**Visit note: compact handling cell, to be quoted as a standard product**

The customer machines small turned parts and wants a narrow robot cell with a six-axis arm beside each machine. The arm takes a steel bush (body 40 mm, flange 64 x 6, 70 high, bore 12) from a tray, sets it upright on a fixture and checks it. Later it must also hold rings of 84 mm bore, from inside only. We expect 20 cells a year. The arm is to be our own make, because the customer wants fifteen years of spares from one source.

**Space**
- Cell at most 1,400 wide and 2,300 deep; 2,550 high with the arm parked.
- The operator's station (touch screen, label printer, hand scanner) may stand out up to 550 in front and to the right.
- Mass up to 1,000 kg. Table height 800 to 1,000.
- The front opens at least 800 wide above the table, in 3 s or less. Nothing may swing into the aisle.

**Arm**
- 10 kg at the tool flange, tool included.
- At least 1,250 mm from the first axis to the wrist.
- Repeats within ±0.1 mm; tray to fixture and back in 6 s.
- Tools fit ISO 9409-1-50-4-M6.

**Site and safety**
- 400 V three-phase, 2 kW mean; air at 6 bar.
- Oil mist and coolant splash. No grease on the parts.
- Guards to ISO 13857. A moving guard may push with 75 N at most (ISO 14120). Stop functions PL d.

**Cost**
Aim for 70,000 euro to make a cell, with tooling spread over the first sixty.

**Who makes it**
We are a special-machine builder: machining, sheet, tube, welding and assembly in house. The usual suppliers are within reach for castings, forgings, mouldings, extrusions, printed parts, gears, heat treatment and coatings, and for drives, pneumatics and controls.

**Design reasoning**

The space limits and the front guard shape this cell more than the payload does, so I start there.

**A front that opens without using the aisle**

With the table at 900 and guarding up to 2,200, the front is about 1,300 high. Two hinged leaves would each swing some 470 mm into the aisle. A single lifting leaf would have to sink 1,300 under a 900 table, or rise to 3,500 under a 2,550 limit. A light curtain loses too: if the arm takes 0.5 s to stop, a hand at 1.6 m/s travels 800 mm, and the fixture's pin stands only 520 behind the front.

So I use two leaves that sink one behind the other to about table height and rise to shut. A rodless cylinder lifts the inner leaf 630 mm. A rope from the front leaf's foot runs round a pulley on the inner leaf to a fixed apron, so the front leaf travels 1,260. At 250 mm/s the cylinder needs 2.5 s.

Two spring balancers pull the front leaf up with 50 N each against its estimated 69 N, and the rope holds it back. The closing edge therefore pushes with 2 x 50 - 69 = 31 N, whatever the cylinder does. The leaves run on acetal sliders in slotted aluminium rails, shimmed parallel on the posts. A scanner sees the opening clear before they move, and a guard lock bolts the raised door until the arm stands still.

I leave the cell without a roof. With the lower arm upright and the forearm level, the hose hood reaches 874 + 450 + 600 + 200 + 167 = 2,291, so a roof at post height would all but touch it. An open top also lets a crane lower the finished arm in.

**A frame for the arm**

The arm could hang from above, but then its reactions would run down 2.3 m posts. I stand it behind the table on a 25 mm steel plate, welded across two beams 320 apart. The frame is 90 x 90 x 4 steel tube. Aluminium profile of the same section would bend three times as far, and its bolted corners cost more than welds. Welding warps, so the arm's seat is milled 1 mm deep after the frame is welded. Light members are 45 x 45 x 3 and 90 x 45 x 3 tube. Walls and decks are laser-cut sheet, bent where needed and powder-coated, which needs no tooling.

**Arm lengths and torques**

A 150 mm offset, a 600 lower arm, and a forearm 640 long and 200 up give 150 + 600 + √(640² + 200²) = 1,420 mm to the wrist.

For the shoulder I stretch everything level, with estimated link masses: 9.81 x (15 x 0.3 + 17 x 0.7 + 12 x 1.0 + 4 x 1.3 + 10 x 1.6) = 487 N m. A 5.7 N m motor on a 121:1 cycloidal reducer gives 5.7 x 121 x 0.82 = 566 N m, and the reducer is rated at 600. That leaves out a balancing spring. The elbow needs about 190 N m by the same count; its 2.4 N m motor at 126:1 gives 2.4 x 126 x 0.82 = 248, and I rate it at 235.

The slew axis lifts nothing, but the stretched arm has roughly 70 kg m² of inertia. A peak of 860 N m accelerates it at 12 rad/s², so it reaches 230°/s in 0.33 s. A hollow reducer, driven off centre through a 32 to 92 tooth pair, leaves the middle free for cables.

The price of these ratios is motor speed. At 225°/s the shoulder motor turns 225 / 6 x 121 = 4,540 rpm, while 1.8 kW at 5.7 N m means about 3,000. Top speed is for short moves.

**A wrist that stays narrow**

A motor on the bend axis would add 110 mm beside an 88 mm head. I put both wrist motors in the forearm and take long pinion shafts to hypoid rings in a one-sided drum. The roll axis uses the same 35:1 hypoid set and 2:1 spur pair. On these two axes a 0.64 N m motor gives 0.64 x 70 x 0.74 = 33 N m; the turn axis, with a 24:1 set, has 21. The head itself takes about 2 N m of the bend axis. The rest holds 10 kg up to 31 / 98 = 0.316 m from that axis, or about 215 mm in front of the flange.

The pinion bearings are a tight spot. I estimate 3.2 kN at peak torque on a bearing with 3.8 kN static rating, and the turn pinion gives way 0.15 mm, so its tooth contact has to be worked out and those peaks tested.

The slew and wrist gear rooms have lip seals, and every gear room but the mitre gears' in the head has two ports for changing the grease.

**Castings and covers at twenty a year**

Dies and moulds cannot be paid for over sixty cells. The seven structural links are sand castings, with 1.2° of draft or more and about 3 mm of stock on the main machined faces. Base and turret are grey iron, for stiffness where weight hardly matters. The links beyond them are heat-treated A356 aluminium, and the hollow arms have walls of 6 to 7 mm. The shaped covers are powder-printed PA12. Reducers, hypoid sets, bearings, servos with brakes and the controller are bought; making those would break the cost aim first.

**The tool**

The two grippers look in directions square to each other, so one is out of the way while the other works. For the bush, two fingers carry 120° prisms that centre and right it. At 70 N a jaw, each of four contact lines carries 70 / (2 x sin 60°) = 40 N; with friction of 0.15 they hold 24 N, against under 8 N of bush. The three-jaw gripper spans about 79 to 91 mm, which takes the 84 bore. A laminate adapter insulates the tool and presents the ISO pattern. A toggle clamp holds the bush on its pin while the line scanner and camera check it.

**Cables through a turning arm**

Jacketed cable would not stand the twist at J1. Behind the base's connectors I run twelve loose robot leads through a 54 mm pipe, clipped only under a rib in the base and on a stay on the turret. The shortest has 669 mm between clips: 170° / 0.669 m = 254°/m, against a 360°/m rating to be asked for when buying. If only about 500 mm of it shares the twist, that becomes 340°/m, so this needs a life test. At 360°/m, 190° of roll needs 528 mm of free lead and 270° of turn 750; both runs are to be worked out, and lengthened if short. The tool's air and signal lines come up the same pipe, cross the shoulder in a conduit loop and pass through the hollow roll axis and flange.

**Assembly and service**

The frame is welded, milled and coated first, then fitted with controller, decks and fixture. The arm is built link by link on the bench and lowered onto two dowels and held by four M16 screws. Rails, door, walls and console follow. A hatch in the forearm gives a hand the wrist motors' plugs. The controller is reached through an 800 x 480 opening in the rear wall. The console's front is held by four M5 screws in its sides, because on hinges it would swing nearly 600 into the aisle. For service one person draws its 10 kg straight off, about 200 forward on the slack of its leads, while another pulls their plugs and takes off the earth lead last.

**Check against the brief**

- Size: met. About 1,235 wide, 2,090 deep over the stack light, 2,300 high, against 1,400, 2,300 and 2,550. The console stands out about 485 to the right and 425 in front, of 550 allowed.
- Mass: estimated 850 kg of 1,000, to be weighed. Table: met, 900 within 800 to 1,000.
- Opening: met, 800 asked and about 910 at its narrowest, beside the guard lock, with no leaf swinging out, nor the console's front, which is screwed on. The stroke takes 2.5 s by calculation; with the lock and the end cushions added, the 3 s are to be tested.
- Payload: met at the flange at standstill, 98 x 0.1 + 2 = 12 of 33 N m. The 215 mm in front isn't shown for the roll axis, which also carries the one-sided wrist: to be worked out; moving loads to be tested. Reach: met, 1,420 for 1,250. Tool pattern: met in its bore, pin hole and threads; the rim is 80 across, not the standard's 63, so a tool centred on it needs another adapter.
- ±0.1 mm and 6 s: to be tested.
- 400 V and 6 bar: met by the controller and the air regulator. 2 kW mean: to be tested, since the six motors add up to 4.35 kW.
- Splash and grease: not shown. The controller's fan draws mist through the uncovered service opening, which needs a filtered cover; the seals are to be tested.
- Guards: the front closes to 2,200 and the walls to 2,268. The arm could reach the walls, so compliance rests on the controller's safe zones, to be validated. Without that cover, screwed on, a hand can also reach the arm through the deck's 130 x 46 cable port. Closing force: 31 N at the front leaf's edge by calculation, to be measured; at the inner leaf's, 49 on the 25 mm piston + 2 x 31 from the rope - 44 for the leaf's estimated weight = 67 N, because the cylinder lifts at only 1 bar. At 4 bar it would push with 196 + 62 - 44 = 214. Just 2 N more in each balancer would make the 67 into 75, so that force, and whether the leaves rise at so low a pressure, more slowly but without sticking, are to be tested. PL d: two-channel inputs and monitored contactors, to be validated.
- Cost: not costed against the 70,000 euro; quotes are needed first. Sand castings, printed covers, laser-cut sheet and bought gear sets serve it. Making our own arm at this volume works against it.
- Spares for fifteen years: open; the makers of the bought drives, gears and controls must commit to them.

One nuisance remains: at the tray's front end the tool must be turned to clear the door. That swings its camera toward the right wall, so picking from the corner there is to be tried; if it fails, the tray must move, or the buyer be asked to leave that place empty.

design.py (build123d, millimetres) builds the pieces and their assembly, and ends with product, the parts list, where each made piece names the folder of its shop programs. Its other words: bodies: what moves as one, the first standing still; joins: how the copies of a body hold; joints: a tree, each at 0 in the pose drawn; stops: copies that meet at the end of a range; couples: gears, screws, belts and cables; cables: drawn only; order: each copy with the way it comes from, and how far; show: about six seconds of the product at work; yearly: how many are made in a year; spec: the ratings, loads, sizes and flows of such a product; drives: what moves each axis; tools: tool points with their payload. Part 1 of 8:

FILE: design.py
"""Compact robot cell: a welded frame with a lift door and a console, and a six-axis arm with two grippers."""

import functools
import math
from bisect import bisect
from itertools import accumulate
from typing import NamedTuple

from build123d import *


# ============================================================================ sizes: frame

WIDTH, HEIGHT = 1220, 2300  # over the front posts
POST, POST_WALL, POST_R = 90, 4, 8  # square tube of posts and beams
LIGHT, LIGHT_WALL, LIGHT_R = 45, 3, 5  # square tube of the light members
BAY = 760  # between two posts of a side wall
PLUG_T, PLUG_PRESS = 5, 0.06  # a tube plug's head and its interference
FOOT_Z, FOOT_T, FOOT_TUBE = 90, 15, 130  # underside and thickness of a foot plate, length of a front foot
SILL_Z = FOOT_Z + FOOT_T + POST  # underside of the low beams
BEAM_TOP = 850  # top of the table beams
WALL_TOP, WALL_T, WALL_GAP = 2270, 2, 2
WALL_FLANGE, WALL_RELIEF = 30, 3  # the side walls' upright edges are folded inward above the table
WALL_SCREW_IN = 60  # from a beam's end to a wall screw
RIGHT_X = (WIDTH - POST) / 2
LEFT_X = POST - RIGHT_X  # the left wall stands one post further in
MIDDLE_X = (LEFT_X + RIGHT_X) / 2
INSIDE = RIGHT_X - LEFT_X - POST
FRONT_Y, MID_Y, REAR_Y = (POST / 2 + k * (BAY + POST) for k in range(3))
BACK_Y, BACK_RETURN = 2000, 272  # the folded rear wall
SERVICE_BAY, SERVICE_BAY_Z = (800, 480), 500  # the opening to the controller and the air
BACK_SCREW_ZS = (350, 1000, 1600, 2200)
DUCT_Z, DUCT_H, DUCT_DEEP, DUCT_L, DUCT_LIP = 1405, 250, 30, 920, 26  # cable duct on the rear wall
ROBOT_Y, ROBOT_BEAMS = 1340, 320  # the arm's axis; spacing of the two beams under it
ROBOT_PLATE = (500, ROBOT_BEAMS + POST - 20, 25)
ROBOT_SEAT, ROBOT_SEAT_DEEP, ROBOT_PORT = 330, 1, 60  # the strip that is milled flat after welding, and the way for the tool's lines
PORT_BUSH = (ROBOT_PORT + 0.6, 20)  # the split rubber bush that holds those lines in it
BASE_DOWEL, BASE_DOWEL_PITCH = (10, 24), 280
CROSS_SCREWS = 800  # spacing of the two tapped holes in a cross beam
SHEET_T = 3  # rear deck, shelf, bench and stand
EDGE_BREAK = 0.3  # on the cut edges that a hand meets
DECK_Z, DECK_T, DECK_Y = 900, 5, (100, 1000)
BEARER_YS, BEARER_L = (160, 760), 1110
TROUGH_X, TROUGH_W, TROUGH_H = 400, 120, 52  # cable trough under the frame
BENCH_Y, BENCH_W, BENCH_H, BENCH_L, BENCH_LIP = 1775, 270, 130, 910, 30
BIN, BIN_X, BIN_FOOT = (232, 150, 252), 398, 36
BIN_LOUVRE, BIN_LOUVRE_PITCH, BIN_LOUVRE_ROWS, BIN_LOUVRE_Z = (26, 8), (44, 21), 5, 80

# ============================================================================ sizes: door

RAIL, RAIL_Z = 45, (200, 2222)  # slotted profile 45 x 45
SLOT, SLOT_LIP, SLOT_WIDE, SLOT_DEEP = 10, 4.5, 20, 13.5  # profile groove 10
RAIL_SHIM = (6.4, 18, 2)  # chosen at each screw to set the rails parallel within 0.2 on the welded posts
RAIL_X = RIGHT_X - POST / 2 - RAIL_SHIM[2] - RAIL / 2
RAIL_SCREW_ZS = (400, 1200, 2000)
DOOR_W, DOOR_H, DOOR_T, DOOR_Z = 1040, 680, 3, 260
LIFT_STROKE = 630  # of the cylinder and the inner door
DOOR_STROKE = 2 * LIFT_STROKE  # a rope doubles it for the door, whose top edge then stands at 2,200
INNER_T, INNER_H, INNER_Y = 2, 652, (12, 38)  # the inner door lies behind the door; raised, it closes the opening under it and laps it by 22
INNER_SLIDER_Z, INNER_EAR_Z = 240, 870
DOOR_LIP, DOOR_LIP_X = 36, (-416, 408)  # the folded top edge; it stays clear of the apron and the guard lock
DOOR_STRIP = (50, DOOR_H - 3.5 * DOOR_T, 1.5)  # the cover strip down its left edge
APRON_X, APRON_Y, APRON_LIP = (-472, 456), (20, 124), 30  # the inner door passes 6 in front of it
APRON_NOTCHES, APRON_PITCH = ((16, 24), (42, 8)), 380  # for the inner door's left flange and for its pulley; between its screws
WINDOWS, WINDOW_PITCH, WINDOW, WINDOW_R, WINDOW_Z = 10, 81.5, (48, 470), 9, 550
PANE, PANE_Z = (800, 570, 3), 550
PANE_SCREWS = (6, 153, 546)  # in a row, their pitch, between the rows
PANE_STRIP, PANE_SLEEVE, PANE_HOLE = (790, 20, 2), (4.3, 6, PANE[2]), 8  # the nuts draw on the sleeves, and the pane lies free of their force
SLIDER_L, SLIDER_PAD, SLIDER_DEEP, SLIDER_PLAY = 670, (30, 6), 9.7, 0.3
DOOR_SCREW_Z, DOOR_SCREW_PITCH = 575, 260
DOOR_Y = -SLIDER_PAD[1] - SLIDER_PLAY  # the door's rear face
LIFT, LIFT_Y, LIFT_Z, LIFT_END = 33, 66, 860, 100  # rodless cylinder: section, place, from its end to the carriage's middle
LIFT_X = RAIL_X - RAIL / 2 + DOOR_Y  # the carriage's face lies level with the inner slider's
BRACKET_X, BRACKET_ZS = 440, (298, 774, 796, 846)  # screws of the door bracket
BRACKET_W, BRACKET_ENDS = 48, (272, 929)
ROPE_D, ROPE_IN, ROPE_TERMINAL = 2, 4.5, (5, 20, 6.4, 22)  # the balancers' ropes lie so far inside the grooves; a terminal's thread and its swaged sleeve
ROPE_EYE, ROPE_STOP = (2.5, 5, 26), (10, 16)  # an eye's thickness, sleeve and length; the clamp on the rope's other end
PULLEY_D, PULLEY_W, PULLEY_Z, PULLEY_AXLE = 36, 10, 238, 8  # over the rope's middle
ROPE_Y = DOOR_Y + SHEET_T + ROPE_EYE[1] / 2  # the strand from the door down to the pulley
SHEAVE_Z, SHEAVE_FORK, SHEAVE_GAP = 48, 37, 11  # the pulley head on a rail: its axle over the rail's end, its width over the cheeks and between them
SHEAVE_BEARING = (PULLEY_AXLE, 22, 14)  # a 608 with a wide inner ring, which the axle clamps between the cheeks
BALANCER, BALANCER_AT, BALANCER_DRUM = (160, 44), (130, 480), 132  # its case; its axis, behind the rail and under the table; its drum over the rope's middle
BALANCER_FOOT, BALANCER_FOOT_DROP, BALANCER_SCREW_DROPS = (30, 180, 8), 65, (105, 140)  # the foot's middle and its screws lie so far under the axis
GUIDE_W, GUIDE_FORK, BALANCER_MOUTH = 8, (22, 16), 10  # the balancer's guide roller, whose rim stands in the rail's rear groove; its fork; the rope's way into the case
RAIL_CAP_T = 4
SCANNER_Z = 2120  # the safety scanner over the door
INTERLOCK, INTERLOCK_Y, INTERLOCK_Z = (50, 64, 34), 11, 2182  # the guard lock on the right rail, its front face and its middle
ACTUATOR, ACTUATOR_Z, ACTUATOR_EYE = (44, 22, 10), 917, 11
BOLT_D, BOLT_X, BOLT_STROKE = 8, 452, 12  # the lock's bolt
SPACER = (3.2, 6, 5)  # under the battery board

# ============================================================================ sizes: table

TRAY, TRAY_T, TRAY_X, TRAY_TILT = (204, 620, 35), 1.5, 470, 5
STAND_X, STAND_Y, STAND_W, STAND_L, STAND_H = 422, 440, 176, 600, 128  # STAND_H at its middle
TRAY_BAR, TRAY_SCREWS = (130, 30, 36), (50, 520)
TRAY_EYE_D, TRAY_EYE_XS, TRAY_EYE_Z = 10, (45, 88), 23  # two holes in its rear wall
STAND_ACCESS = 16  # for the driver, over the deck screw that the stand covers
FIXTURE, FIXTURE_AT = (560, 620, 20), (-12, 680)
PILLAR_D, PILLAR_H, PILLAR_PITCH, PILLAR_Y = 28, 158, 134, -160
BRIDGE, BRIDGE_Z, PILLAR_NECK = (186, 50, 20), 110, 24
PILLAR_PRESS, NEST_D, NEST_PRESS = 0.06, 12, 0.045
NEST_COLLAR, WORK_FLANGE_R, WORK_FLANGE_T = 5, 32, 6  # the workpiece is a flanged bush; the nest pin's collar is as wide as its flange, and lies under the clamp's nose
CLAMP_AT, CLAMP_PIVOT, CLAMP_SWING = (58, -60), (-28, 0, 96), 60  # the clamp, from the nest pin; its arm's pivot and swing

# ============================================================================ sizes: console

CONSOLE, CONSOLE_T, CONSOLE_LIP = (600, 575, 120), 2, 26
CASE_IN, GASKET, GASKET_SQUEEZE = 5, (8, 6), 2  # the case lies so far inside the front's outline, and its rim presses into the front's foam gasket
FRONT_BOSS, FRONT_SCREW_YS, FRONT_SCREW_Z = (12, 12), (110, 465), -16  # the front is screwed on at its sides: on hinges it would swing into the aisle
SEAM = 0.2  # between the walls of a folded box, for the weld
CONSOLE_AT, CONSOLE_SWING = (512, -130, 1190), 28  # lower left corner of its face
SCREEN_AT, SCREEN_BEZEL, SCREEN_CUTOUT = (333, 349), (466, 370), (430, 334)
BUTTON_Y, BUTTON_HOLE, BUTTON_NOTCH = 98, 22.3, (3.2, 13)  # IEC 60947 panel hole; width of its notch, and its end from the centre
STOP_X, RESET_X, START_X, LAMP_X, KEY_X = 217, 288, 360, 432, 514
FLAP_AT, READER_AT = (139, 88), (474, 46)
HANGER_T, HANGER_H, HANGER_LEG = 6, 400, 240
LAMP_D, LAMP_TIER, LAMP_Z = 70, 60, 2035  # stack light
CONDUIT_D, CONDUIT_X, CLIP_ZS = 35, 549, (349, 973)
TIE, TIE_AT, TIE_LEAN = (CONDUIT_D + 0.4, CONDUIT_D + 3.4, 12), (476, -32, 222), 40  # the white band round the conduit, below the door
SUPPLY, SUPPLY_PITCH, SUPPLY_THREAD = (129, 97, 30), (105, 77), 2  # the 24 V supply, its four M3 holes, and how deep a screw may go in
TERMINALS = (120, 40, 40)
PC_SOCKET, PC_SOCKET_Z, PC_SOCKET_PITCH = (14, 6, 9), -44, 24  # sunk into the PC's lower edge
BATTERY_BOARD, BOARD_T, BOARD_EDGE = (70, 44), 1.6, 5
BATTERY_TERMINALS = {"cells": (0, 14), "encoders": (0, -14)}

# ============================================================================ sizes: arm

SHOULDER_X, SHOULDER_Z = 150, 450  # J2 from the J1 axis and the base's underside
ARM_L, ELBOW_RISE, FOREARM_L, FLANGE_X = 600, 200, 640, 100
POSE = {"slew": -11, "shoulder": -30, "elbow": 32, "roll": 0, "bend": 88, "turn": 0}  # from the upright arm with a level forearm
LIMITS = {"slew": (-170, 170), "shoulder": (-90, 160), "elbow": (-205, 80), "roll": (-190, 190), "bend": (-140, 140), "turn": (-270, 270)}
STOCK, DRAFT = 3, 1.2  # machining stock and draft of the castings
ALUMINIUM_BEND = 1.5  # inside radius of bent 5052, in thicknesses
FIT, COVER_FIT = 0.03, 0.1  # a spigot's clearance in a bored seat, and in a milled one
BOSS_REACH = 28  # how far the metal is cleared round a machined boss
PRESS, TIGHT = 0.03, 0.01  # the interference of a keyed gear, and of a bearing's outer ring
GAUGE_D, GAUGE_DEEP = 4, 4  # each axis has a reamed hole in both its links; a gauge with two pins drops into them at zero
HUB_DOWEL = (8, 16)  # clocks a link on its reducer's carrier
DOWEL_SLOT = (2, 0.04)  # how much longer and wider a slot is than its dowel
INPUT_NOSE, INPUT_SINK = 22, 7  # a reducer's input gear beyond the motor's shaft, and the counterbore of its centre screw

BASE_FOOT, BASE_FOOT_T, BASE_BOLTS = 310, 22, 260
BASE_BODY, BASE_R, BASE_SHOULDER, BASE_TOP, BASE_WALL = (260, 274), 70, 165, 226, 9
BASE_SIDE, BASE_BACK, BASE_PORT_Z = 139, 133, 110  # cast pads
PLUG_FLANGE, PLUG_PITCH, PLUG_WINDOW, PLUG_ZS = (113, 43), (103, 32), (84, 36, 4), (115, 60)  # bulkhead housings of size 16 B, for power and for signals
DOME_D, DOME_Z, DOME_H, DOME_RIM, DOME_CIRCLE, DOME_PLATE_T = 232, 175, 96, 34, 196, 5  # the turret swings 7 over the dome
DOME_SEAM = 16  # the groove that sets off its rim

SLEW_CASE_D, SLEW_SPIGOT, SLEW_FLANGE_T, SLEW_CASE_CIRCLE = 220, 176, 30, 205  # hollow cycloidal reducer
SLEW_CARRIER_D, SLEW_HIGH, SLEW_CARRIER_CIRCLE, SLEW_INPUT_D, SLEW_RATIO = 178, 48, 162, 75, 32.5
SLEW_MODULE, SLEW_WHEEL, SLEW_PINION, SLEW_FACE, SLEW_GEAR_Z = 1.5, 92, 32, 16, 310
SLEW_CENTRES = SLEW_MODULE * (SLEW_WHEEL + SLEW_PINION) / 2
PIPE_D, PIPE_BORE, PIPE_FLANGE, PIPE_CIRCLE = 60, 54, 88, 76
PIPE_FLARE, SLEW_SEAL = (1, 10), (PIPE_D, 75, 8)  # each mouth of the pipe opens by so much a side, over this length; its lip seal, DIN 3760
NECK_D, SLAB_Z, SLAB_TOP, SLAB_LEFT = 186, 298, 350, 100
CHEEK_R, CHEEK_Y = 92, (-85, -37)  # the turret's upright wall
COVER_X, COVER_Y, COVER_Z, COVER_T = (58, 252), 157, (300, 532), 3

ARM_Y, ARM_WALL, ARM_HUB_T, ARM_PARTING = -120, 7, 22, 18  # the lower arm's inner face
ARM_ROWS = [  # along, front, rear, inner, outer, fullness
    (-90, -88, 88, 2, 77, (3, 5), ARM_PARTING), (30, -87, 87, 2, 85, (3, 5), ARM_PARTING), (110, -76, 76, 4, 94, (2.8, 5), ARM_PARTING),
    (210, -66, 66, 5, 97, (2.6, 5), ARM_PARTING), (330, -62, 62, 5, 91, (2.6, 5), ARM_PARTING), (440, -63, 63, 5, 80, (2.6, 5), ARM_PARTING),
    (530, -69, 69, 3, 66, (2.8, 5), ARM_PARTING), (674, -72, 72, 2, 54, (3, 5), ARM_PARTING)]
ARM_WINDOW, ARM_WINDOW_X = (330, 56), 295
POWER_D, SIGNAL_D, TOOL_LINES_D = 21, 15, 16  # the two cables from the controller to the base, and the tool's lines in their loose braid
MAIN_LEAD_D, ELBOW_LEAD_D, ROLL_LEAD_D, WRIST_LEAD_D, ENCODER_LEAD_D = 8, 7, 6, 5, 5  # the motors' own leads; the main ones are those of J1 and J2
P_CLIP_W, P_CLIP_WALL, P_CLIP_LEGS = 14.4, 2.3, (12, 1.6)  # DIN 3016: width over the rubber, band and rubber together, and the two legs
RIB_X, RIB_Z, RIB_W = -37, 30, 16  # the rib across the base's foot, under which the harness is clipped
STAY_X, STAY_W, STAY_T, STAY_SCREW_ZS, STAY_CLIP_Z = -30, 20, 5, (314, 338), 420  # the stay that holds the harness on the turret
HARNESS_BEND, LOOP_Z, TOOL_LINES_AT = 3, 466, (0, -12)  # a bunch's bend up into J1, in its diameters; the foot of its loop over the turret; where the tool's lines rise
HARNESS_D, BUSH_YS, BUSH_L = 20, (68, 57), 14  # the eight leads to J3 and beyond; the rubber bushes in the two ports
ARM_BOSS_Y, CLAMP_XS, LID_XS, LID = 42, (200, 315), (150, 440), (370, 106, 12)
ARM_PORTS, ARM_PORT_D, ARM_PORT_Z = (135, 470), 28, 42  # where the harness goes in and out
HOSE_D, CLAMP_OFFSET = 38, 55
BAND = (HOSE_D + 8, HOSE_D + 9, 8)  # the bright band round each conduit clamp
SUPPORT, SUPPORT_PITCH, SUPPORT_HIGH = (64, 24, 5), 48, 26.5  # holds each end of the tool conduit

ELBOW_R, ELBOW_Y = 74, (-88, -48)  # the disc that carries the J3 drive
BARREL_R, BARREL_X = 82, (-45, 97)
ELBOW_NECK = (-84, 44, 62)  # right side, left side, underside
WEDGE_TILT, WEDGE_END, WEDGE_V = 38, 100, (-18, 92)  # the J4 gear case
ROLL_FACE_X, ROLL_RING_D, ROLL_RING_L, ROLL_RING_CIRCLE = 100, 156, 19, 142
HOSE_BORE = 48  # of the forearm's end and the flange's face
ROLL_PIPE_D, ROLL_PIPE_BORE, ROLL_PIPE_NOSE = 45, 39, 20  # the J4 pipe, and its length in the forearm
TRACK_BORE, TRACK_L, TRACK_PRESS, SEAL_LEAD = 92, 17, 0.08, 1.75  # the hard ring under the J4 lip, and its lead-in

FOREARM_END, PLATE_T, LINK_WALL = -282, 12, 6  # from the wrist's centre
FOREARM_ROWS = [(-521, -60, 60, -60, 60, 2, 0), (-485, -73, 63, -66, 67, 2.4, 0), (-435, -100, 60, -69, 75, 3.6, 0),
                (-380, -116, 50, -70, 78, 4.6, 0), (-320, -122, 43, -70, 79, 5, 0), (FOREARM_END + STOCK + 2, -122, 42, -70, 79, 5, 0)]
WRIST_ROWS = [(FOREARM_END + PLATE_T - STOCK - 2, -122, 42, -70, 79, 5, 0), (-250, -122, 38, -69, 78, 5, 0), (-205, -120, 2, -61, 70, 4.2, 0),
              (-150, -116, -40, -49, 59, 3.8, 0), (-95, -114, -51, -45, 55, 3.8, 0), (-40, -112, -52, -44, 52, 3.8, 0)]
WRIST_SCREWS, WRIST_DOWELS = ((4, 65), (4, -56), (28, 5)), ((24, 48), (24, -38))
BACK_WRIST_SCREWS = ((-108, 57), (-108, -48))  # behind the drum, these go in from the forearm
HOLDER_AT, HOLDER = (-335, 4, 81), (84, 76, 86)
WRIST_HOSE_D, HOSE_GRIP, HOSE_GRIP_PITCH = 36, (44, 20, 8.5), 50  # the wrist's conduit; diameter, length and ears of the split clamp at each end, and its screws
HOSE_RIB, HOSE_RIB_PITCH = (1, 1.5), 4.5  # three ribs in a clamp stand in the conduit's corrugations
HATCH_AT, HATCH_TILT, HATCH, HATCH_WINDOW, HATCH_LAND = (-358, 53, 6), 6, (108, 104, 2), (82, 80, 8), 12  # the cover over the wrist motors' plugs
DRUM_R, DRUM_Y, DRUM_CIRCLE, CAP_T = 68, (-107, -45), 120, 5
HEAD_W, HEAD_R, HEAD_X, HEAD_DISC, HEAD_INNER = 88, 22, 70, 100, 24
HEAD_ROOM, HEAD_CIRCLE, RETAINER_T, RETAINER_SCREWS = 74, 85, 12, 66
BEND_SEAL, BEND_LEAD = (HEAD_DISC, 125, 7), 1  # the J5 lip seal, and the lead-in of its track
FLANGE_D, FLANGE_CIRCLE, FLANGE_NOSE, FLANGE_BORE, FLANGE_SEAL_D = 76, 63, 54, 40, 65

# the wrist's drives: none of this is seen from outside
SPUR_MODULE, SPUR_PINION, SPUR_WHEEL, SPUR_FACE, SPUR_LONG = 1, 24, 48, 8, 20
SPUR_CENTRES = SPUR_MODULE * (SPUR_PINION + SPUR_WHEEL) / 2
SPUR_ASIDE = 12  # of the centre distance, along the motors' row
SPUR_ALONG = math.sqrt(SPUR_CENTRES**2 - SPUR_ASIDE**2)
SPUR_Z, SPUR_BORE, SPUR_KEY, SPUR_ROOM = 2, 8, 2, 54  # a wheel's place from the motor plate, its bore and key, and the pocket round it
BEND_OFFSET, TURN_OFFSET, BEND_RATIO, TURN_RATIO = 24, -13, 35, 24  # hypoid sets
BEND_TEETH, TURN_TEETH = (17, 28, 38), (13, 15, 24)  # a pinion's diameter, and its teeth's two ends from the ring's centre
RING_D, RING_T, RING_WEB, RING_ROOM, PINION_AXIS = 90, 10, 5, 94, 9
PINION_SEAT, PINION_MOUTH, PINION_COLLAR, SHANK_D = 50, 100, 17, 10  # from the ring's centre to the two ends of a pinion's bore; its collar and shank
PINION_NECK, PINION_COLLAR_L = 10, 4  # the J6 pinion crosses the J5 ring's teeth with a neck that stands 4 over their rim
LOCK_RING_D, LOCK_RING_BORE, LOCK_RING_L, LOCK_RING_NOSE, PINION_NUT = 34, 23, 14, 5, (22, 5.4)
SHANK_SEAL, RING_SET_SCREW, NUT_SET_SCREW = (SHANK_D, 24, 7), (4, 8), (3, 4)
GEAR_CASE_H, GEAR_CASE_WALL, GEAR_CASE_PLAY = 32, 2, 1  # the case of the J5 and J6 spur gears; its room round the wheels and in the wrist arm
GEAR_CASE_BLOCK, GEAR_CASE_AT = (60, 109), (-63, 5.5)
GEAR_CASE_SCREWS, GEAR_CASE_DOWELS = ((-87.5, 54.5), (-87.5, -43.5), (-38, 5.5)), ((-70, 52), (-70, -41))
CASE_DOWEL, ROLL_DOWEL = (4, 10), (5, 16)
ROLLER_BORE, ROLLER_D, ROLLER_T, ROLLER_INNER, ROLLER_OUTER = 55, 120, 15, 65, 105  # crossed roller bearing and its hole circles
ROLLER_Y = -53  # inner side of the J5 bearing
FRONT_BEARING, REAR_BEARING, CROSS_BEARING, THIN_BEARING = (12, 32, 10), (8, 22, 7), (17, 40, 13.25), (60, 76, 8)  # 7201 B, 608, 30203, crossed rollers
SHIM_T = 0.5  # each hypoid and mitre gear has a shim of its own, chosen at assembly for tooth contact and backlash
SHIM, CROSS_SHIM, MITRE_SHIM = (22, 31.9, SHIM_T), (17, 24, SHIM_T), (54.2, 63, SHIM_T)
TAIL_SPACER, TAIL_WASHER, PINION_WASHER, SLEW_WASHER = (8, 12, 1), (4.3, 12, 1.6), (4.3, 16, 3), (6.4, 25, 2)
SHAFT_Y = ROLLER_Y - ROLLER_T - SHIM_T - RING_T - PINION_AXIS
MITRE_R, MITRE_FRONT, MITRE_BACK, MITRE_HUB, MITRE_PRESS = 35.5, 30, 42, 56, 0.06
MITRE_KEY, MITRE_KEY_X, MITRE_KEY_DEEP = (14, 5), 47, 3  # DIN 6885
FLANGE_NUT_D, FLANGE_NUT_L, NIP = 67, 6, 0.1  # the retainer stands off the head by NIP, so that its screws clamp the bearing
NOSE_SEAL, NOSE_SEAL_X, NOSE_LEAD = (45, 52, 4), 25, (1, 2.5)  # the lip seal on the flange's inner end, its shoulder, and its track's lead-in

# ============================================================================ sizes: tool

ADAPTER_D, ADAPTER_T, ISO_CIRCLE, ISO_PILOT = 80, 32, 50, 31.5  # ISO 9409-1-50-4-M6
TOOL_BORE, PILOT_DEEP, INSERT = 28.5, 6, (10, 14)  # the centring ring's bore and its depth in each piece; the steel inserts in the laminate
TOOL_PLATE_T, TOOL_PLATE_X, TOOL_PLATE_Y = 12, (-64, 62), (-42, 150)
TOOL_Z = ADAPTER_T + TOOL_PLATE_T
COLUMN, COLUMN_AT = (40, 20, 142), (-42, 4)
YOKE_T, YOKE_X, YOKE_SCREW_YS = 6, 24, (-28, 50, 130)
CHUCK_AT, CHUCK_TILT, CHUCK = (-54, 166), 15, (80, 52)  # three-jaw gripper
CHUCK_JAW, CHUCK_JAW_R, CHUCK_STROKE = (24, 14, 16), 27, 6
GRIPPER_AT, GRIPPER_TILT, GRIPPER = (114, 122), 28, (56, 42, 76)  # parallel gripper
JAW_X, JAW_STROKE, JAW_FACE, JAW_POST = 17.5, 8, 5.9, (8, 14, 24)  # JAW_FACE: from a jaw's middle to its finger
FINGER, FINGER_Z = (12, 25, 110), 14  # the fingers reach back under the yoke, 44 past every other piece of the tool
VEE_ANGLE, VEE_DEEP, VEE_L, VEE_RELIEF = 120, 6.5, 32, (12, 7)  # the prism at a finger's tip rights and centres the bush; the cutter runs out in the relief
WORK_D = 40
JAW_GRIP = JAW_X + JAW_FACE + VEE_DEEP - WORK_D / 2 / math.sin(math.radians(VEE_ANGLE / 2))  # a jaw's way to the bush
CAMERA_AT = (254, 69)


class Servo(NamedTuple):
    """A flange servo motor with brake and absolute encoder."""
    size: float
    length: float
    flange: float
    pilot: float
    circle: float
    screw: int
    shaft: float
    shaft_l: float
    key: float


class Reducer(NamedTuple):
    """A cycloidal reducer with its own output bearings; z = 0 is the face that its case is bolted to."""
    d: float
    flange: float
    spigot: float
    spigot_l: float
    circle: float
    screw: int
    carrier: float
    high: float
    out_circle: float
    out_screw: int
    ratio: float


class Bunch(NamedTuple):
    """Loose leads that pass J1 side by side: (diameter, angle) of each in a P-clip of size d, whose screw stands reach from its middle.
    The bunch lies at base_y in the base, at in_pipe in the pipe, and at stay_x and junction_x on the turret."""
    leads: tuple
    d: float
    reach: float
    base_y: float
    in_pipe: tuple
    stay_x: float
    junction_x: float


SLEW_MOTOR = Servo(110, 170, 12, 95, 130, 8, 19, 40, 6)
SHOULDER_MOTOR = Servo(130, 188, 12, 110, 145, 8, 22, 45, 6)
ELBOW_MOTOR = Servo(80, 156, 8, 70, 90, 6, 16, 35, 5)
WRIST_MOTOR = Servo(60, 110, 6, 50, 70, 4, 11, 30, 4)
SHOULDER_REDUCER = Reducer(178, 22, 144, 25, 163, 8, 130, 37, 100, 10, 121)
ELBOW_REDUCER = Reducer(140, 20, 112, 22, 127, 6, 100, 34, 76, 8, 126)
POWER_LEADS = ((MAIN_LEAD_D, 120), (WRIST_LEAD_D, 180), (MAIN_LEAD_D, 240), (ROLL_LEAD_D, 305), (ELBOW_LEAD_D, 5), (WRIST_LEAD_D, 60))
SIGNAL_LEADS = tuple((ENCODER_LEAD_D, angle) for angle in range(0, 360, 60))
POWER_BUNCH, SIGNAL_BUNCH = BUNCHES = Bunch(POWER_LEADS, 20, 17.5, 28, (7, 7), 15, 13), Bunch(SIGNAL_LEADS, 15, 15, 5, (-12, 3), -8, -5)

PITCH = {3: 0.5, 4: 0.7, 5: 0.8, 6: 1, 8: 1.25, 10: 1.5, 16: 2, 12: 1, 34: 1.5, 60: 1}  # the last three are fine threads at bearings
CLEAR = {3: 3.4, 4: 4.5, 5: 5.5, 6: 6.6, 8: 9, 10: 11, 16: 17.5}
SCREW_HEAD = {3: 5.5, 4: 7, 5: 8.5, 6: 10, 8: 13, 10: 16, 16: 24}  # ISO 4762
BUTTON_HEAD = {3: (5.7, 1.65), 4: (7.6, 2.2), 5: (9.5, 2.75), 6: (10.5, 3.3), 8: (14, 4.4)}  # ISO 7380
SUNK_HEAD = 2.24  # ISO 10642, in diameters
LOCK_NUT = {4: (7, 3.2, 5), 5: (8, 4.7, 6.2)}  # with nylon insert: flats, height of the hexagon and of the whole
CLINCH = {6: (8.7, 11, 4)}  # self-clinching nuts: shank, body and its height
RIVET_HOLE, RIVET_L, RIVET_THREAD = 9, 15, 6.5  # blind rivet nut M6
HAMMER_NUT = (19.5, 9.8, 6, 2.5)  # its head's length, width and thickness, and its neck
TIP_OUT = 0.9  # of a set screw's brass tip
BRASS_INSERT = (4, 5, 6)  # heat-set: thread, hole and length

# ============================================================================ places and machined features

X, Y, Z = Vector(1, 0, 0), Vector(0, 1, 0), Vector(0, 0, 1)
ON = (Align.CENTER, Align.CENTER, Align.MIN)
UNDER = (Align.CENTER, Align.CENTER, Align.MAX)


def facing(origin, normal, x_dir=None):
    """A face at origin that looks along normal."""
    return Plane(origin, x_dir or (Y if abs(normal.X) > 0.9 else X), normal).location


def ring(face, circle, count, start=0, skip=()):
    return [face * Rot(0, 0, start + k * 360 / count) * Pos(circle / 2, 0) for k in range(count) if k not in skip]


def grid(face, across, up, columns=2, rows=2):
    return [face * Pos((i - (columns - 1) / 2) * across, (j - (rows - 1) / 2) * up) for j in range(rows) for i in range(columns)]


def spots(face, points):
    return [face * Pos(*point) for point in points]


def raised(places, height):
    return [place * Pos(0, 0, height) for place in places]


def reverse(places, depth=0):
    """The same holes, seen from their other end."""
    return [place * Pos(0, 0, -depth) * Rot(180, 0, 0) for place in places]


def within(frames, places):
    return [frame * place for frame in (frames if isinstance(frames, list) else [frames]) for place in places]


class Cut(NamedTuple):
    """A machined feature. Its mouth is at place, whose z points out of the metal; metal may stand up to "over" above the mouth.
    Kinds: face, boss (cut from outside), pocket, seat (with a lead-in), lead (a lead-in alone), ream, pin (reamed, down to the drill's point), bore (deep and fine), drill,
    sink (flat-bottomed), countersink (d is its screw), tap (blind), thread (tapped through), chase (a thread in a hole that is there), slot (d wide and long along x, with round ends if corner is given)."""
    kind: str
    place: Location
    d: float
    depth: float
    over: float
    long: float = 0
    corner: float = 0


def cuts(kind, places, d, depth=0, over=0, **slot):
    return [Cut(kind, place, d, depth, over, **slot) for place in (places if isinstance(places, list) else [places])]


def moved(frame, features):
    return [cut._replace(place=frame * cut.place) for cut in features]


def slot_outline(long, wide, corner):
    with BuildSketch(mode=Mode.PRIVATE) as outline:
        (SlotOverall if corner else Rectangle)(long, wide)
    return outline.sketch


def cutter(cut):
    r, top = cut.d / 2, cut.over
    if cut.kind == "slot":
        return Solid.extrude(slot_outline(cut.long, cut.d, cut.corner).face().moved(Pos(0, 0, top)), -Z * (top + cut.depth)).moved(cut.place)
    if cut.kind == "boss":
        return Solid.revolve(half_section([(r, 0), (r + BOSS_REACH, 0), (r + BOSS_REACH, top), (r, top)], 0), 360, Axis.Z).moved(cut.place)
    wall = [(r, top), (r, -cut.depth), (0, -cut.depth)]
    if cut.kind == "seat":
        wall = [(r + 0.5, top), (r, -0.5), *wall[1:]]
    if cut.kind == "lead":
        wall = [(r + 0.5, top), (r, -0.5), (0, -0.5)]
    if cut.kind == "countersink":
        head, hole = SUNK_HEAD * r, CLEAR[cut.d] / 2
        wall = [(head, top), (hole, hole - head), (hole, -cut.depth), wall[2]]
    if cut.kind == "pin":
        wall = [*wall[:2], (0, -cut.depth - 0.6 * r)]
    if cut.kind == "tap":  # the tap drill goes three pitches deeper
        core, end = (cut.d - PITCH[cut.d]) / 2, cut.depth + 3 * PITCH[cut.d]
        wall = [*wall[:2], (core, -cut.depth), (core, -end), (0, -end - 0.36 * core)]
    outline = Wire.make_polygon([(x, 0, z) for x, z in [(0, top), *wall]])
    return Solid.revolve(Face(outline), 360, Axis.Z).moved(cut.place)


def machine(features):
    """Takes machined features out of the piece that is being built."""
    for kind in dict.fromkeys(cut.kind for cut in features):
        add([cutter(cut) for cut in features if cut.kind == kind], mode=Mode.SUBTRACT)


def bolt_holes(places, screw, grip, sunk=0):
    """Clearance holes under screws whose heads bear at places, in counterbores if sunk."""
    return cuts("drill", places, CLEAR[screw], grip) + (cuts("sink", places, SCREW_HEAD[screw] + 1.5, 0, sunk) if sunk else [])


def grease_ports(places, depth):
    """Where grease goes in and where it comes out; a nipple replaces the plug for the service."""
    return cuts("drill", places, 4, depth, 2) + cuts("tap", places, 6, 9, 2)


def gauge_holes(*places):
    return cuts("pin", list(places), GAUGE_D, GAUGE_DEEP, 2)


def dowel_holes(places):
    return cuts("pin", places, HUB_DOWEL[0], HUB_DOWEL[1] / 2 + 1)


def dowel_slots(places, d, depth):
    """The slot points along x to the spigot or dowel that centres the piece, so its own dowel sets the angle alone."""
    wide = d + DOWEL_SLOT[1]
    return cuts("slot", places, wide, depth, long=d + DOWEL_SLOT[0], corner=wide / 2)


def broken(points, edge):
    """The (radius, z) corners of a turned piece, anticlockwise, with the outside ones chamfered."""
    corners = []
    for a, b, c in zip(points[-1:] + points, points, points[1:] + points[:1]):
        back, on = Vector(a) - Vector(b), Vector(c) - Vector(b)
        if edge and b[0] > 0 and on.normalized().cross(back.normalized()).Z > 0.99 and min(back.length, on.length) > 1.9 * edge:
            corners += [Vector(b) + back.normalized() * edge, Vector(b) + on.normalized() * edge]
        else:
            corners.append(Vector(b))
    return [(p.X, p.Y) for p in corners]


def half_section(points, edge=0.5):
    return Face(Wire.make_polygon([(r, 0, z) for r, z in broken(points, edge)]))


def turned(points, edge=0.5):
    revolve(half_section(points, edge), Axis.Z)


def folded(points, thickness, plane=Plane.XY, tight=1):
    """The section of a bent sheet, on the left of the line through points; the inside radius is tight thicknesses."""
    points = [Vector(p) for p in points]
    ways = [(b - a).normalized() for a, b in zip(points, points[1:])]
    sides = [Z.cross(way) for way in ways]
    mitres = [sides[0], *((a + b) / (1 + a.dot(b)) for a, b in zip(sides, sides[1:])), sides[-1]]
    other = [p + m * thickness for p, m in zip(points, mitres)]
    face = Face(Wire.make_polygon(points + other[::-1]))
    for p, q, a, b in zip(points[1:], other[1:], ways, ways[1:]):
        for corner, radius in zip((q, p) if a.cross(b).Z > 0 else (p, q), (tight * thickness, (tight + 1) * thickness)):
            face = face.fillet_2d(radius, [face.vertices().sort_by_distance(corner)[0]])
    return face.moved(plane.location)


def break_edges(sheet, thickness, edge):
    """Chamfers the outline and the windows of the sheet that is being built, on both sides; without edge, it stays as the laser leaves it."""
    if edge:
        sides = sheet.faces().filter_by(lambda face: 2 * face.area > thickness * sum(e.length for e in face.edges()))
        borders = [e for face in sides for e in face.edges()]
        chamfer([e for e in borders if borders.count(e) == 1 and not e.is_closed], edge)


def gear_outline(module, teeth):
    """Involute teeth of 20 degrees, the first on +x, thinned for backlash."""
    pitch = module * teeth / 2
    base, root, tip = pitch * math.cos(math.radians(20)), pitch - 1.25 * module, pitch + module
    involute = lambda r: math.sqrt(max(r / base, 1) ** 2 - 1) - math.acos(min(base / r, 1))
    half = lambda r: (math.pi / 2 - 0.05) / teeth + involute(pitch) - involute(r)
    low = root + 0.4 * module
    flank = [(root, half(low) + 0.24 * module / root), (low, half(low)), (pitch, half(pitch)), (tip, half(tip))]
    at = lambda r, a: Vector(r * math.cos(a), r * math.sin(a))
    edges = []
    for k in range(teeth):
        mid, step = 2 * math.pi * k / teeth, 2 * math.pi / teeth
        up, down = [at(r, mid - a) for r, a in flank], [at(r, mid + a) for r, a in flank[::-1]]
        edges += [Edge.make_line(*up[:2]), Edge.make_three_point_arc(*up[1:]), Edge.make_line(up[3], down[0]),
                  Edge.make_three_point_arc(*down[:3]), Edge.make_line(*down[2:]), Edge.make_line(down[3], at(root, mid + step - flank[0][1]))]
    return Face(Wire(edges))


def drafted(sketch, up, down, way):
    """Draws a casting's outline both ways from its parting."""
    extrude(sketch, amount=up, dir=way, taper=DRAFT)
    extrude(sketch, amount=down, dir=-way, taper=DRAFT)


def inside_corners(part):
    """The sharp inside edges of a casting."""
    def hollow(edge):
        middle = edge @ 0.5
        a, *_, b = [face.normal_at(middle) for face in part.faces() if edge in face.edges()] * 2
        return a.dot(b) < 0.95 and part.is_inside(middle + (a - b).normalized() * 0.3)
    return part.edges().filter_by(hollow)


# ---------------------------------------------------------------------------- sculpted links


def section(x, y0, y1, z0, z1, n, mid, slope):
    """The outline across X at x: y0 to y1 wide at height mid, z0 to z1 high. n: 2 an ellipse, 6 nearly square. Both halves lean in from mid by slope."""
    y, half, edges = (y0 + y1) / 2, (y1 - y0) / 2, []
    for high, power in zip((z1 - mid, z0 - mid), n):
        lean = min(slope * abs(high), 0.6 * half)
        turns = [k * math.pi / 400 for k in range(401)]
        rise = [abs(math.sin(t)) ** (2 / power) if 0 < k < 400 else 0 for k, t in enumerate(turns)]
        fine = [Vector(x, y + (half - lean * r) * math.copysign(abs(math.cos(t)) ** (2 / power), math.cos(t)), mid + high * r) for t, r in zip(turns, rise)]
        run = [0, *accumulate((b - a).length for a, b in zip(fine, fine[1:]))]
        marks = [(bisect(run, s := run[-1] * k / 12) - 1, s) for k in range(1, 12)]
        points = [fine[0], *(fine[i] + (fine[i + 1] - fine[i]) * ((s - run[i]) / (run[i + 1] - run[i])) for i, s in marks), fine[-1]]
        ways = [Vector(0, -lean, way * high).normalized() * (run[-1] / 12) for way in (1, -1)]
        edges.append(Edge.make_spline(points, ways, parameters=list(range(13)), scale=False))
    return Wire(edges)


def rounded(row, depth):
    """Rows that close an end as a dome."""
    x, y0, y1, z0, z1, n, mid = row
    y = (y0 + y1) / 2
    return [(x + depth * (1 - math.sqrt(1 - f * f)), y + (y0 - y) * f, y + (y1 - y) * f, mid + (z0 - mid) * f, mid + (z1 - mid) * f, n, mid)
            for f in (0.12, 0.2, 0.3, 0.4, 0.5, 0.6, 0.7, 0.8, 0.87, 0.93, 0.97, 0.99, 1)]


def even(rows):
    """Rows at even steps, on curves that pass through the given ones and never overshoot them."""
    flat = [(*r[:5], *(r[5] if isinstance(r[5], tuple) else (r[5], r[5])), r[6]) for r in rows]
    steps = [math.hypot(b[0] - a[0], max(abs(v - u) for u, v in zip(a[1:5], b[1:5]))) for a, b in zip(flat, flat[1:])]
    rates = [[(v - u) / h for u, v in zip(a, b)] for a, b, h in zip(flat, flat[1:], steps)]
    slopes = [rates[0], *([2 * p * q / (p + q) if p * q > 0 else 0 for p, q in zip(a, b)] for a, b in zip(rates, rates[1:])), rates[-1]]
    out, count = [], min(max(round(sum(steps) / 15), 14), 40)
    for i in range(count):
        s, k = i * sum(steps) / (count - 1), 0
        while k < len(steps) - 1 and s > steps[k]:
            s, k = s - steps[k], k + 1
        t, h = s / steps[k], steps[k]
        r = [(1 + 2 * t) * (1 - t) ** 2 * a + t * (1 - t) ** 2 * h * p + t * t * (3 - 2 * t) * b + t * t * (t - 1) * h * q
             for a, b, p, q in zip(flat[k], flat[k + 1], slopes[k], slopes[k + 1])]
        out.append((*r[:5], (r[5], r[6]), r[7]))
    return out


def body(rows, wall=0.0, domes=None):
    """A smooth solid along X through rows (x, y0, y1, z0, z1, n, mid), closed by domes of those two depths; with wall, the room inside it."""
    if wall:
        near = [(rows[max(k - 1, 0)], rows[min(k + 1, len(rows) - 1)]) for k in range(len(rows))]
        rows = [(r[0], *(r[i] + wall * math.hypot(1, (b[i] - a[i]) / (b[0] - a[0])) * (1 if i % 2 else -1) for i in range(1, 5)), *r[5:]) for r, (a, b) in zip(rows, near)]
    if domes:
        first, last = (rows[0][0] + wall, *rows[0][1:]), (rows[-1][0] - wall, *rows[-1][1:])
        rows = rounded(first, domes[0] - wall) + rows[1:-1] + rounded(last, wall - domes[1])[::-1]
    rows = even(rows)
    near = [(rows[max(k - 1, 0)], rows[min(k + 1, len(rows) - 1)]) for k in range(len(rows))]
    steep = [min(math.hypot(1, max(abs(b[1] - a[1]), abs(b[2] - a[2])) / (b[0] - a[0])), 4) for a, b in near]
    return Solid.make_loft([section(*r, math.tan(math.radians(1.5)) * s) for r, s in zip(rows, steep)])


# ============================================================================ standard parts


@functools.cache
def make_screw(standard, d, length):
    """ISO 4762 cap screw, ISO 7380 button head screw or ISO 10642 countersunk screw."""
    if standard == "ISO10642":
        high, deep, crown = 0, d / 2, [(d / 2, (1 - SUNK_HEAD) * d / 2), (SUNK_HEAD * d / 2, 0)]
    else:
        head, high = (SCREW_HEAD[d], d) if standard == "ISO4762" else BUTTON_HEAD[d]
        top = [(head / 2, 0.9 * high), (0.45 * head, high)] if standard == "ISO4762" else [(head / 2, 0.15 * high), (0.42 * head, 0.55 * high), (0.26 * head, high)]
        deep, crown = 0.55 * high, [(d / 2, 0), (head / 2, 0), *top]
    with BuildPart() as screw:
        turned([(0, -length), (d / 2 - 0.5, -length), (d / 2, 0.5 - length), *crown, (0, high)], 0)
        with BuildSketch(Plane.XY.offset(high)):
            RegularPolygon((0.4 if standard == "ISO4762" else 0.3) * d, 6, major_radius=False)
        extrude(amount=-deep, mode=Mode.SUBTRACT)
    return screw.part


def make_nut(d, flats, high):
    with BuildPart() as nut:
        with BuildSketch():
            RegularPolygon(flats / 2, 6, major_radius=False)
            Circle(d / 2, mode=Mode.SUBTRACT)
        extrude(amount=high)
    return nut.part


def make_lock_nut(d):
    flats, low, high = LOCK_NUT[d]
    with BuildPart() as nut:
        add(make_nut(d, flats, low))
        turned([(d / 2, 0), (0.46 * flats, 0), (0.46 * flats, high), (d / 2, high)], 0)
    return nut.part


def make_clinch_nut(d):
    shank, wide, high = CLINCH[d]
    with BuildPart() as nut:
        turned([(d / 2, -0.9), (shank / 2, -0.9), (shank / 2, 0), (wide / 2, 0), (wide / 2, high), (d / 2, high)], 0)
    return nut.part


def make_rivet_nut():
    """Its reduced head lies flush in a countersink. The collar that setting folds up behind the wall is left out"""
    r, neck = RIVET_HOLE / 2, RIVET_THREAD - RIVET_L
    with BuildPart() as nut:
        turned([(3, -RIVET_L), (r, -RIVET_L), (r, -0.5), (r + 0.5, 0), (3.6, 0), (3.6, neck), (3, neck)], 0)
    return nut.part


def make_weld_stud():
    """ISO 13918 PT M5 x 12."""
    with BuildPart() as pin:
        turned([(0, 0), (3.25, 0), (3.25, 1), (2.5, 1), (2.5, 12), (0, 12)], 0)
    return pin.part


def make_ring_terminal():
    """For M5; the wire leaves toward +x."""
    with BuildPart() as lug:
        Cylinder(4.75, 0.8, align=ON)
        Box(9, 4, 0.8, align=(Align.MIN, Align.CENTER, Align.MIN))
        with Locations(facing((7.3, 0, 2), X)):
            Cylinder(2.45, 10.5, align=ON)
        Cylinder(2.65, 2, mode=Mode.SUBTRACT)
    return lug.part


def make_sleeve(bore, d, length, edge=0.3):
    with BuildPart() as sleeve:
        turned([(bore / 2, 0), (d / 2, 0), (d / 2, length), (bore / 2, length)], edge)
    return sleeve.part


def make_dowel(d, length):
    with BuildPart() as pin:
        turned([(0, 0), (d / 2, 0), (d / 2, length), (0, length)])
    return pin.part

def make_set_screw(d, length):
    """ISO 4026."""
    with BuildPart() as screw:
        turned([(0, -length), (d / 2, -length), (d / 2, 0), (0, 0)], 0.45)
        with BuildSketch():
            RegularPolygon(d / 4, 6, major_radius=False)
        extrude(amount=-d / 2, mode=Mode.SUBTRACT)
    return screw.part


def make_tipped_screw(d, length):
    """A set screw whose brass tip presses on z = 0."""
    with BuildPart() as screw:
        with Locations((0, 0, length)):
            add(make_set_screw(d, length - TIP_OUT))
        Cylinder(d / 4, TIP_OUT, align=ON)
    return screw.part


def make_brass_insert():
    thread, d, long = BRASS_INSERT
    with BuildPart() as insert:
        turned([(thread / 2, -long), (d / 2, -long), (d / 2, 0), (thread / 2, 0)], 0)
    return insert.part


def make_hammer_nut():
    """M5, for a groove 10 that runs along x; it bears on z = 0 under the lips."""
    long, wide, thick, neck = HAMMER_NUT
    with BuildPart() as nut:
        Box(wide, long, thick, align=UNDER)
        chamfer(nut.edges().filter_by(Axis.X).group_by(Axis.Z)[0], neck)
        Box(wide, wide, neck, align=ON)
        Hole(2.5)
    return nut.part


def make_grommet(bore, hole, wall):
    """It sits in a hole through the sheet that lies under z = 0, and is pushed in by its tapered lip."""
    r, lip, barb = hole / 2, hole / 2 + 1.5, hole / 2 + 0.7
    with BuildPart() as grommet:
        turned([(bore / 2, -wall - 3), (r - 0.5, -wall - 3), (barb, -wall - 0.6), (barb, -wall), (r, -wall), (r, 0), (lip, 0), (lip, 3), (bore / 2, 3)], 0.6)
    return grommet.part


def make_small_ring(size, outer):
    """One ring of a small ball bearing."""
    bore, d, wide = size
    return make_sleeve(bore + 0.36 * (d - bore), d, wide) if outer else make_sleeve(bore, bore + 0.32 * (d - bore), wide, 0)


def make_inner_ring(bore, d, wide):
    """A slim bearing's inner ring; the row of balls or rollers is drawn as a ridge on it."""
    rim, mid, ball = bore / 2 + 0.16 * (d - bore), (bore + d) / 4, 0.13 * (d - bore)
    with BuildPart() as inner:
        turned([(bore / 2, 0), (rim, 0), (rim, wide / 2 - ball), (mid, wide / 2 - ball), (mid + ball, wide / 2), (mid, wide / 2 + ball),
                (rim, wide / 2 + ball), (rim, wide), (bore / 2, wide)], 0.3)
    return inner.part


def make_outer_ring(bore, d, wide):
    rim, mid, ball = d / 2 - 0.16 * (d - bore), (bore + d) / 4 + 0.05, 0.13 * (d - bore)
    lip = mid + ball - rim
    with BuildPart() as outer:
        turned([(rim, 0), (d / 2, 0), (d / 2, wide), (rim, wide), (rim, wide / 2 + lip), (mid + ball, wide / 2), (rim, wide / 2 - lip)], 0.3)
    return outer.part


CONE_L, CUP_L = 12, 11  # of a 30203


def make_taper_ring(outer):
    """The cone with its rollers, or the cup; the cone's wide face is at z = 0."""
    bore, d, wide = CROSS_BEARING
    start, large, small = wide - CUP_L, d / 2 - 2, d / 2 - 4.5
    with BuildPart() as race:
        if outer:
            turned([(large + 0.05, start), (d / 2, start), (d / 2, wide), (small + 0.05, wide), (small + 0.05, CONE_L)], 0.3)
        else:
            turned([(bore / 2, 0), (small - 2, 0), (small - 2, start), (large, start), (small, CONE_L), (bore / 2, CONE_L)], 0.3)
    return race.part


def make_pinion_nut():
    """A slotted shaft nut with a friction ring in its crown; it bears on z = 0."""
    r, (d, high) = FRONT_BEARING[0] / 2, PINION_NUT
    with BuildPart() as nut:
        turned([(r, 0), (PINION_COLLAR / 2, 0), (d / 2, 1.4), (d / 2, high), (r, high)], 0)
        with PolarLocations(d / 2, 4):
            Box(4, 3, high, align=ON, mode=Mode.SUBTRACT)
    return nut.part


def make_key():
    """DIN 6885 A; it lies in a seat whose mouth is z = 0."""
    long, wide = MITRE_KEY
    with BuildPart() as key:
        extrude(Pos(0, 0, -MITRE_KEY_DEEP) * slot_outline(long, wide, wide / 2), amount=wide)
    return key.part


ROLLER_R, ROLLER_V = 42.5, 4.2  # the crossed rollers' circle and half the width of their track
ROLLER_SCREWS = ring(Pos(0, 0, ROLLER_T - 5.4), ROLLER_OUTER, 8)


def make_roller_outer_ring():
    r, mid = ROLLER_R + 0.1, ROLLER_T / 2
    with BuildPart() as outer:
        turned([(r, 0), (ROLLER_D / 2, 0), (ROLLER_D / 2, ROLLER_T), (r, ROLLER_T), (r, mid + ROLLER_V), (r + ROLLER_V, mid), (r, mid - ROLLER_V)], 0.6)
        machine(bolt_holes(ROLLER_SCREWS, 5, ROLLER_T, 6))
    return outer.part


def make_roller_inner_ring():
    r, mid = ROLLER_R, ROLLER_T / 2
    with BuildPart() as inner:
        turned([(ROLLER_BORE / 2, 0), (r, 0), (r, mid - ROLLER_V), (r + ROLLER_V, mid), (r, mid + ROLLER_V), (r, ROLLER_T), (ROLLER_BORE / 2, ROLLER_T)], 0.6)
        machine(bolt_holes(ring(Pos(0, 0, ROLLER_T), ROLLER_INNER, 8), 5, ROLLER_T))
    return inner.part


def make_shaft_seal(shaft, d, wide):
    """Its open side, with the spring, looks along -z to the grease."""
    r, room = shaft / 2, (d - shaft) / 2
    shape = [(0.22, 1), (0.93, 1), (1, 0.9), (1, 0.1), (0.93, 0), (0.74, 0), (0.74, 0.72), (0.34, 0.72), (0.34, 0.15), (0.2, 0.15), (0, 0.4), (0.22, 0.72)]
    with BuildPart() as seal:
        turned([(r + a * room, b * wide) for a, b in shape], 0)
    return seal.part


def make_o_ring(bore, cord):
    with BuildPart() as seal:
        Torus((bore + cord) / 2, cord / 2)
    return seal.part


def keyway(shaft, key, z0, z1, play=0.2):
    """DIN 6885 keyway in a hub, toward +x."""
    with Locations((0, 0, z0)):
        Box(shaft / 2 + 0.4 * key + play, key + play / 10, z1 - z0, align=(Align.MIN, Align.CENTER, Align.MIN), mode=Mode.SUBTRACT)


def motor_screws(motor, face=Location()):
    """Where a motor's screws enter the face that it is bolted to."""
    return ring(face, motor.circle, 4, 45)


def motor_taps(motor, face):
    return cuts("tap", motor_screws(motor, face), motor.screw, 1.9 * motor.screw)


def drive_seats(reducer, seat, motor, face):
    """A reducer's seat, and the pilot of the motor behind it: both are bored from the reducer's side."""
    deep = reducer.spigot_l + 1
    return (cuts("seat", seat, reducer.spigot, deep) + cuts("tap", case_screws(reducer, seat), reducer.screw, 2 * reducer.screw + 2)
            + cuts("seat", seat * Pos(0, 0, -deep), motor.pilot, (face.position - seat.position).length - deep + 1)
            + cuts("lead", face, motor.pilot) + motor_taps(motor, face))


def motor_outline(motor):
    with BuildSketch() as outline:
        Rectangle(motor.size, motor.size)
        Rectangle(*[motor.circle - SCREW_HEAD[motor.screw] - 2] * 2, rotation=45, mode=Mode.INTERSECT)
    return outline.sketch


def make_stator(motor):
    """A servo's flange, wound stator and power socket; it stands on its flange at z = 0, with the shaft toward -z."""
    with BuildPart() as stator:
        with BuildSketch():
            RectangleRounded(motor.size, motor.size, 0.06 * motor.size)
        extrude(amount=motor.flange)
        extrude(motor_outline(motor), amount=0.62 * motor.length)
        turned([(0, -3), (motor.pilot / 2 - FIT / 2, -3), (motor.pilot / 2 - FIT / 2, 1), (0, 1)])
        with Locations((motor.size / 2, 0, 0.45 * motor.length)):
            Box(20, 0.3 * motor.size, 0.3 * motor.size)
        machine(bolt_holes(raised(motor_screws(motor), motor.flange), motor.screw, motor.flange)
                + cuts("pocket", Pos(0, 0, 0.62 * motor.length), motor.size / 2 + 1, 0.62 * motor.length - motor.flange - 4)
                + cuts("drill", Pos(0, 0, motor.length), motor.shaft + 3.05, motor.length + 4))
    return stator.part


def shaft_end(motor):
    """The tapped centre of a servo's shaft."""
    return cuts("tap", facing((0, 0, -motor.shaft_l), -Z), motor.key, 3 * motor.key)


def make_rotor(motor):
    r, drum = motor.shaft / 2, motor.size / 4
    with BuildPart() as rotor:
        turned([(0, -motor.shaft_l), (r, -motor.shaft_l), (r, -4), (r + 1.5, -4), (r + 1.5, motor.flange + 4.1), (drum, motor.flange + 4.1),
                (drum, 0.62 * motor.length - 0.1), (r, 0.62 * motor.length - 0.1), (r, 0.9 * motor.length), (0, 0.9 * motor.length)])
        with Locations((0, 0, 2 - motor.shaft_l)):
            Box(r + 0.4 * motor.key, motor.key, motor.shaft_l / 2, align=(Align.MIN, Align.CENTER, Align.MIN))
        machine(shaft_end(motor))
    return rotor.part


def make_brake(motor):
    with BuildPart() as brake:
        extrude(Pos(0, 0, 0.62 * motor.length) * motor_outline(motor), amount=0.22 * motor.length)
        chamfer(brake.edges().group_by(Axis.Z)[-1], 2)
        machine(cuts("drill", Pos(0, 0, motor.length), motor.shaft + 0.05, motor.length))
    return brake.part


def make_encoder(motor):
    foot, r = 0.84 * motor.length, 0.38 * motor.size
    with BuildPart() as encoder:
        turned([(motor.shaft / 2 + 1, foot), (r, foot), (r - 1, motor.length - 4), (r - 5, motor.length), (0, motor.length),
                (0, 0.92 * motor.length), (motor.shaft / 2 + 1, 0.92 * motor.length)], 0)
        with Locations((motor.size / 2 + 4, 0, 0.92 * motor.length)):
            Box(0.2 * motor.size + 4, 16, 0.12 * motor.length, align=(Align.MAX, Align.CENTER, Align.CENTER))
    return encoder.part


def case_screws(reducer, face=Location()):
    return ring(face, reducer.circle, 12, 15)


def carrier_screws(reducer, face):
    return ring(face, reducer.out_circle, 8, 22.5)


def carrier_dowel(reducer, face):
    return ring(face, reducer.out_circle, 1)


def carrier_holes(reducer):
    return cuts("tap", carrier_screws(reducer, Pos(0, 0, reducer.high)), reducer.out_screw, 2 * reducer.out_screw + 2)


def make_reducer_case(reducer):
    """The ring of pins; the carrier runs in it on two angular contact bearings, drawn as one rib."""
    bore, spigot, nose = reducer.carrier / 2 + 0.05, (reducer.spigot - FIT) / 2, reducer.high - 4
    with BuildPart() as case:
        turned([(bore, -reducer.spigot_l), (spigot, -reducer.spigot_l), (spigot, 0), (reducer.d / 2, 0), (reducer.d / 2, reducer.flange), (spigot + 1, reducer.flange),
                (spigot + 1, nose), (bore, nose), (bore, 12), (bore + 3, 9), (bore + 3, -3), (bore, -6)])
        machine(bolt_holes(raised(case_screws(reducer), reducer.flange), reducer.screw, reducer.flange))
    return case.part


def make_reducer_carrier(reducer, motor):
    r, room, low = (reducer.carrier - FIT) / 2, motor.shaft / 2 + 6.5, 2 - reducer.spigot_l
    with BuildPart() as carrier:
        turned([(room, low), (r, low), (r, -6), (r + 3, -3), (r + 3, 9), (r, 12), (r, reducer.high), (0, reducer.high), (0, 21), (room, 21)])
        machine(carrier_holes(reducer) + dowel_holes(carrier_dowel(reducer, Pos(0, 0, reducer.high))))
    return carrier.part


def input_screw(motor):
    """Where the centre screw's head bears in a reducer's input gear."""
    return [facing((0, 0, INPUT_SINK - INPUT_NOSE - motor.shaft_l), -Z)]
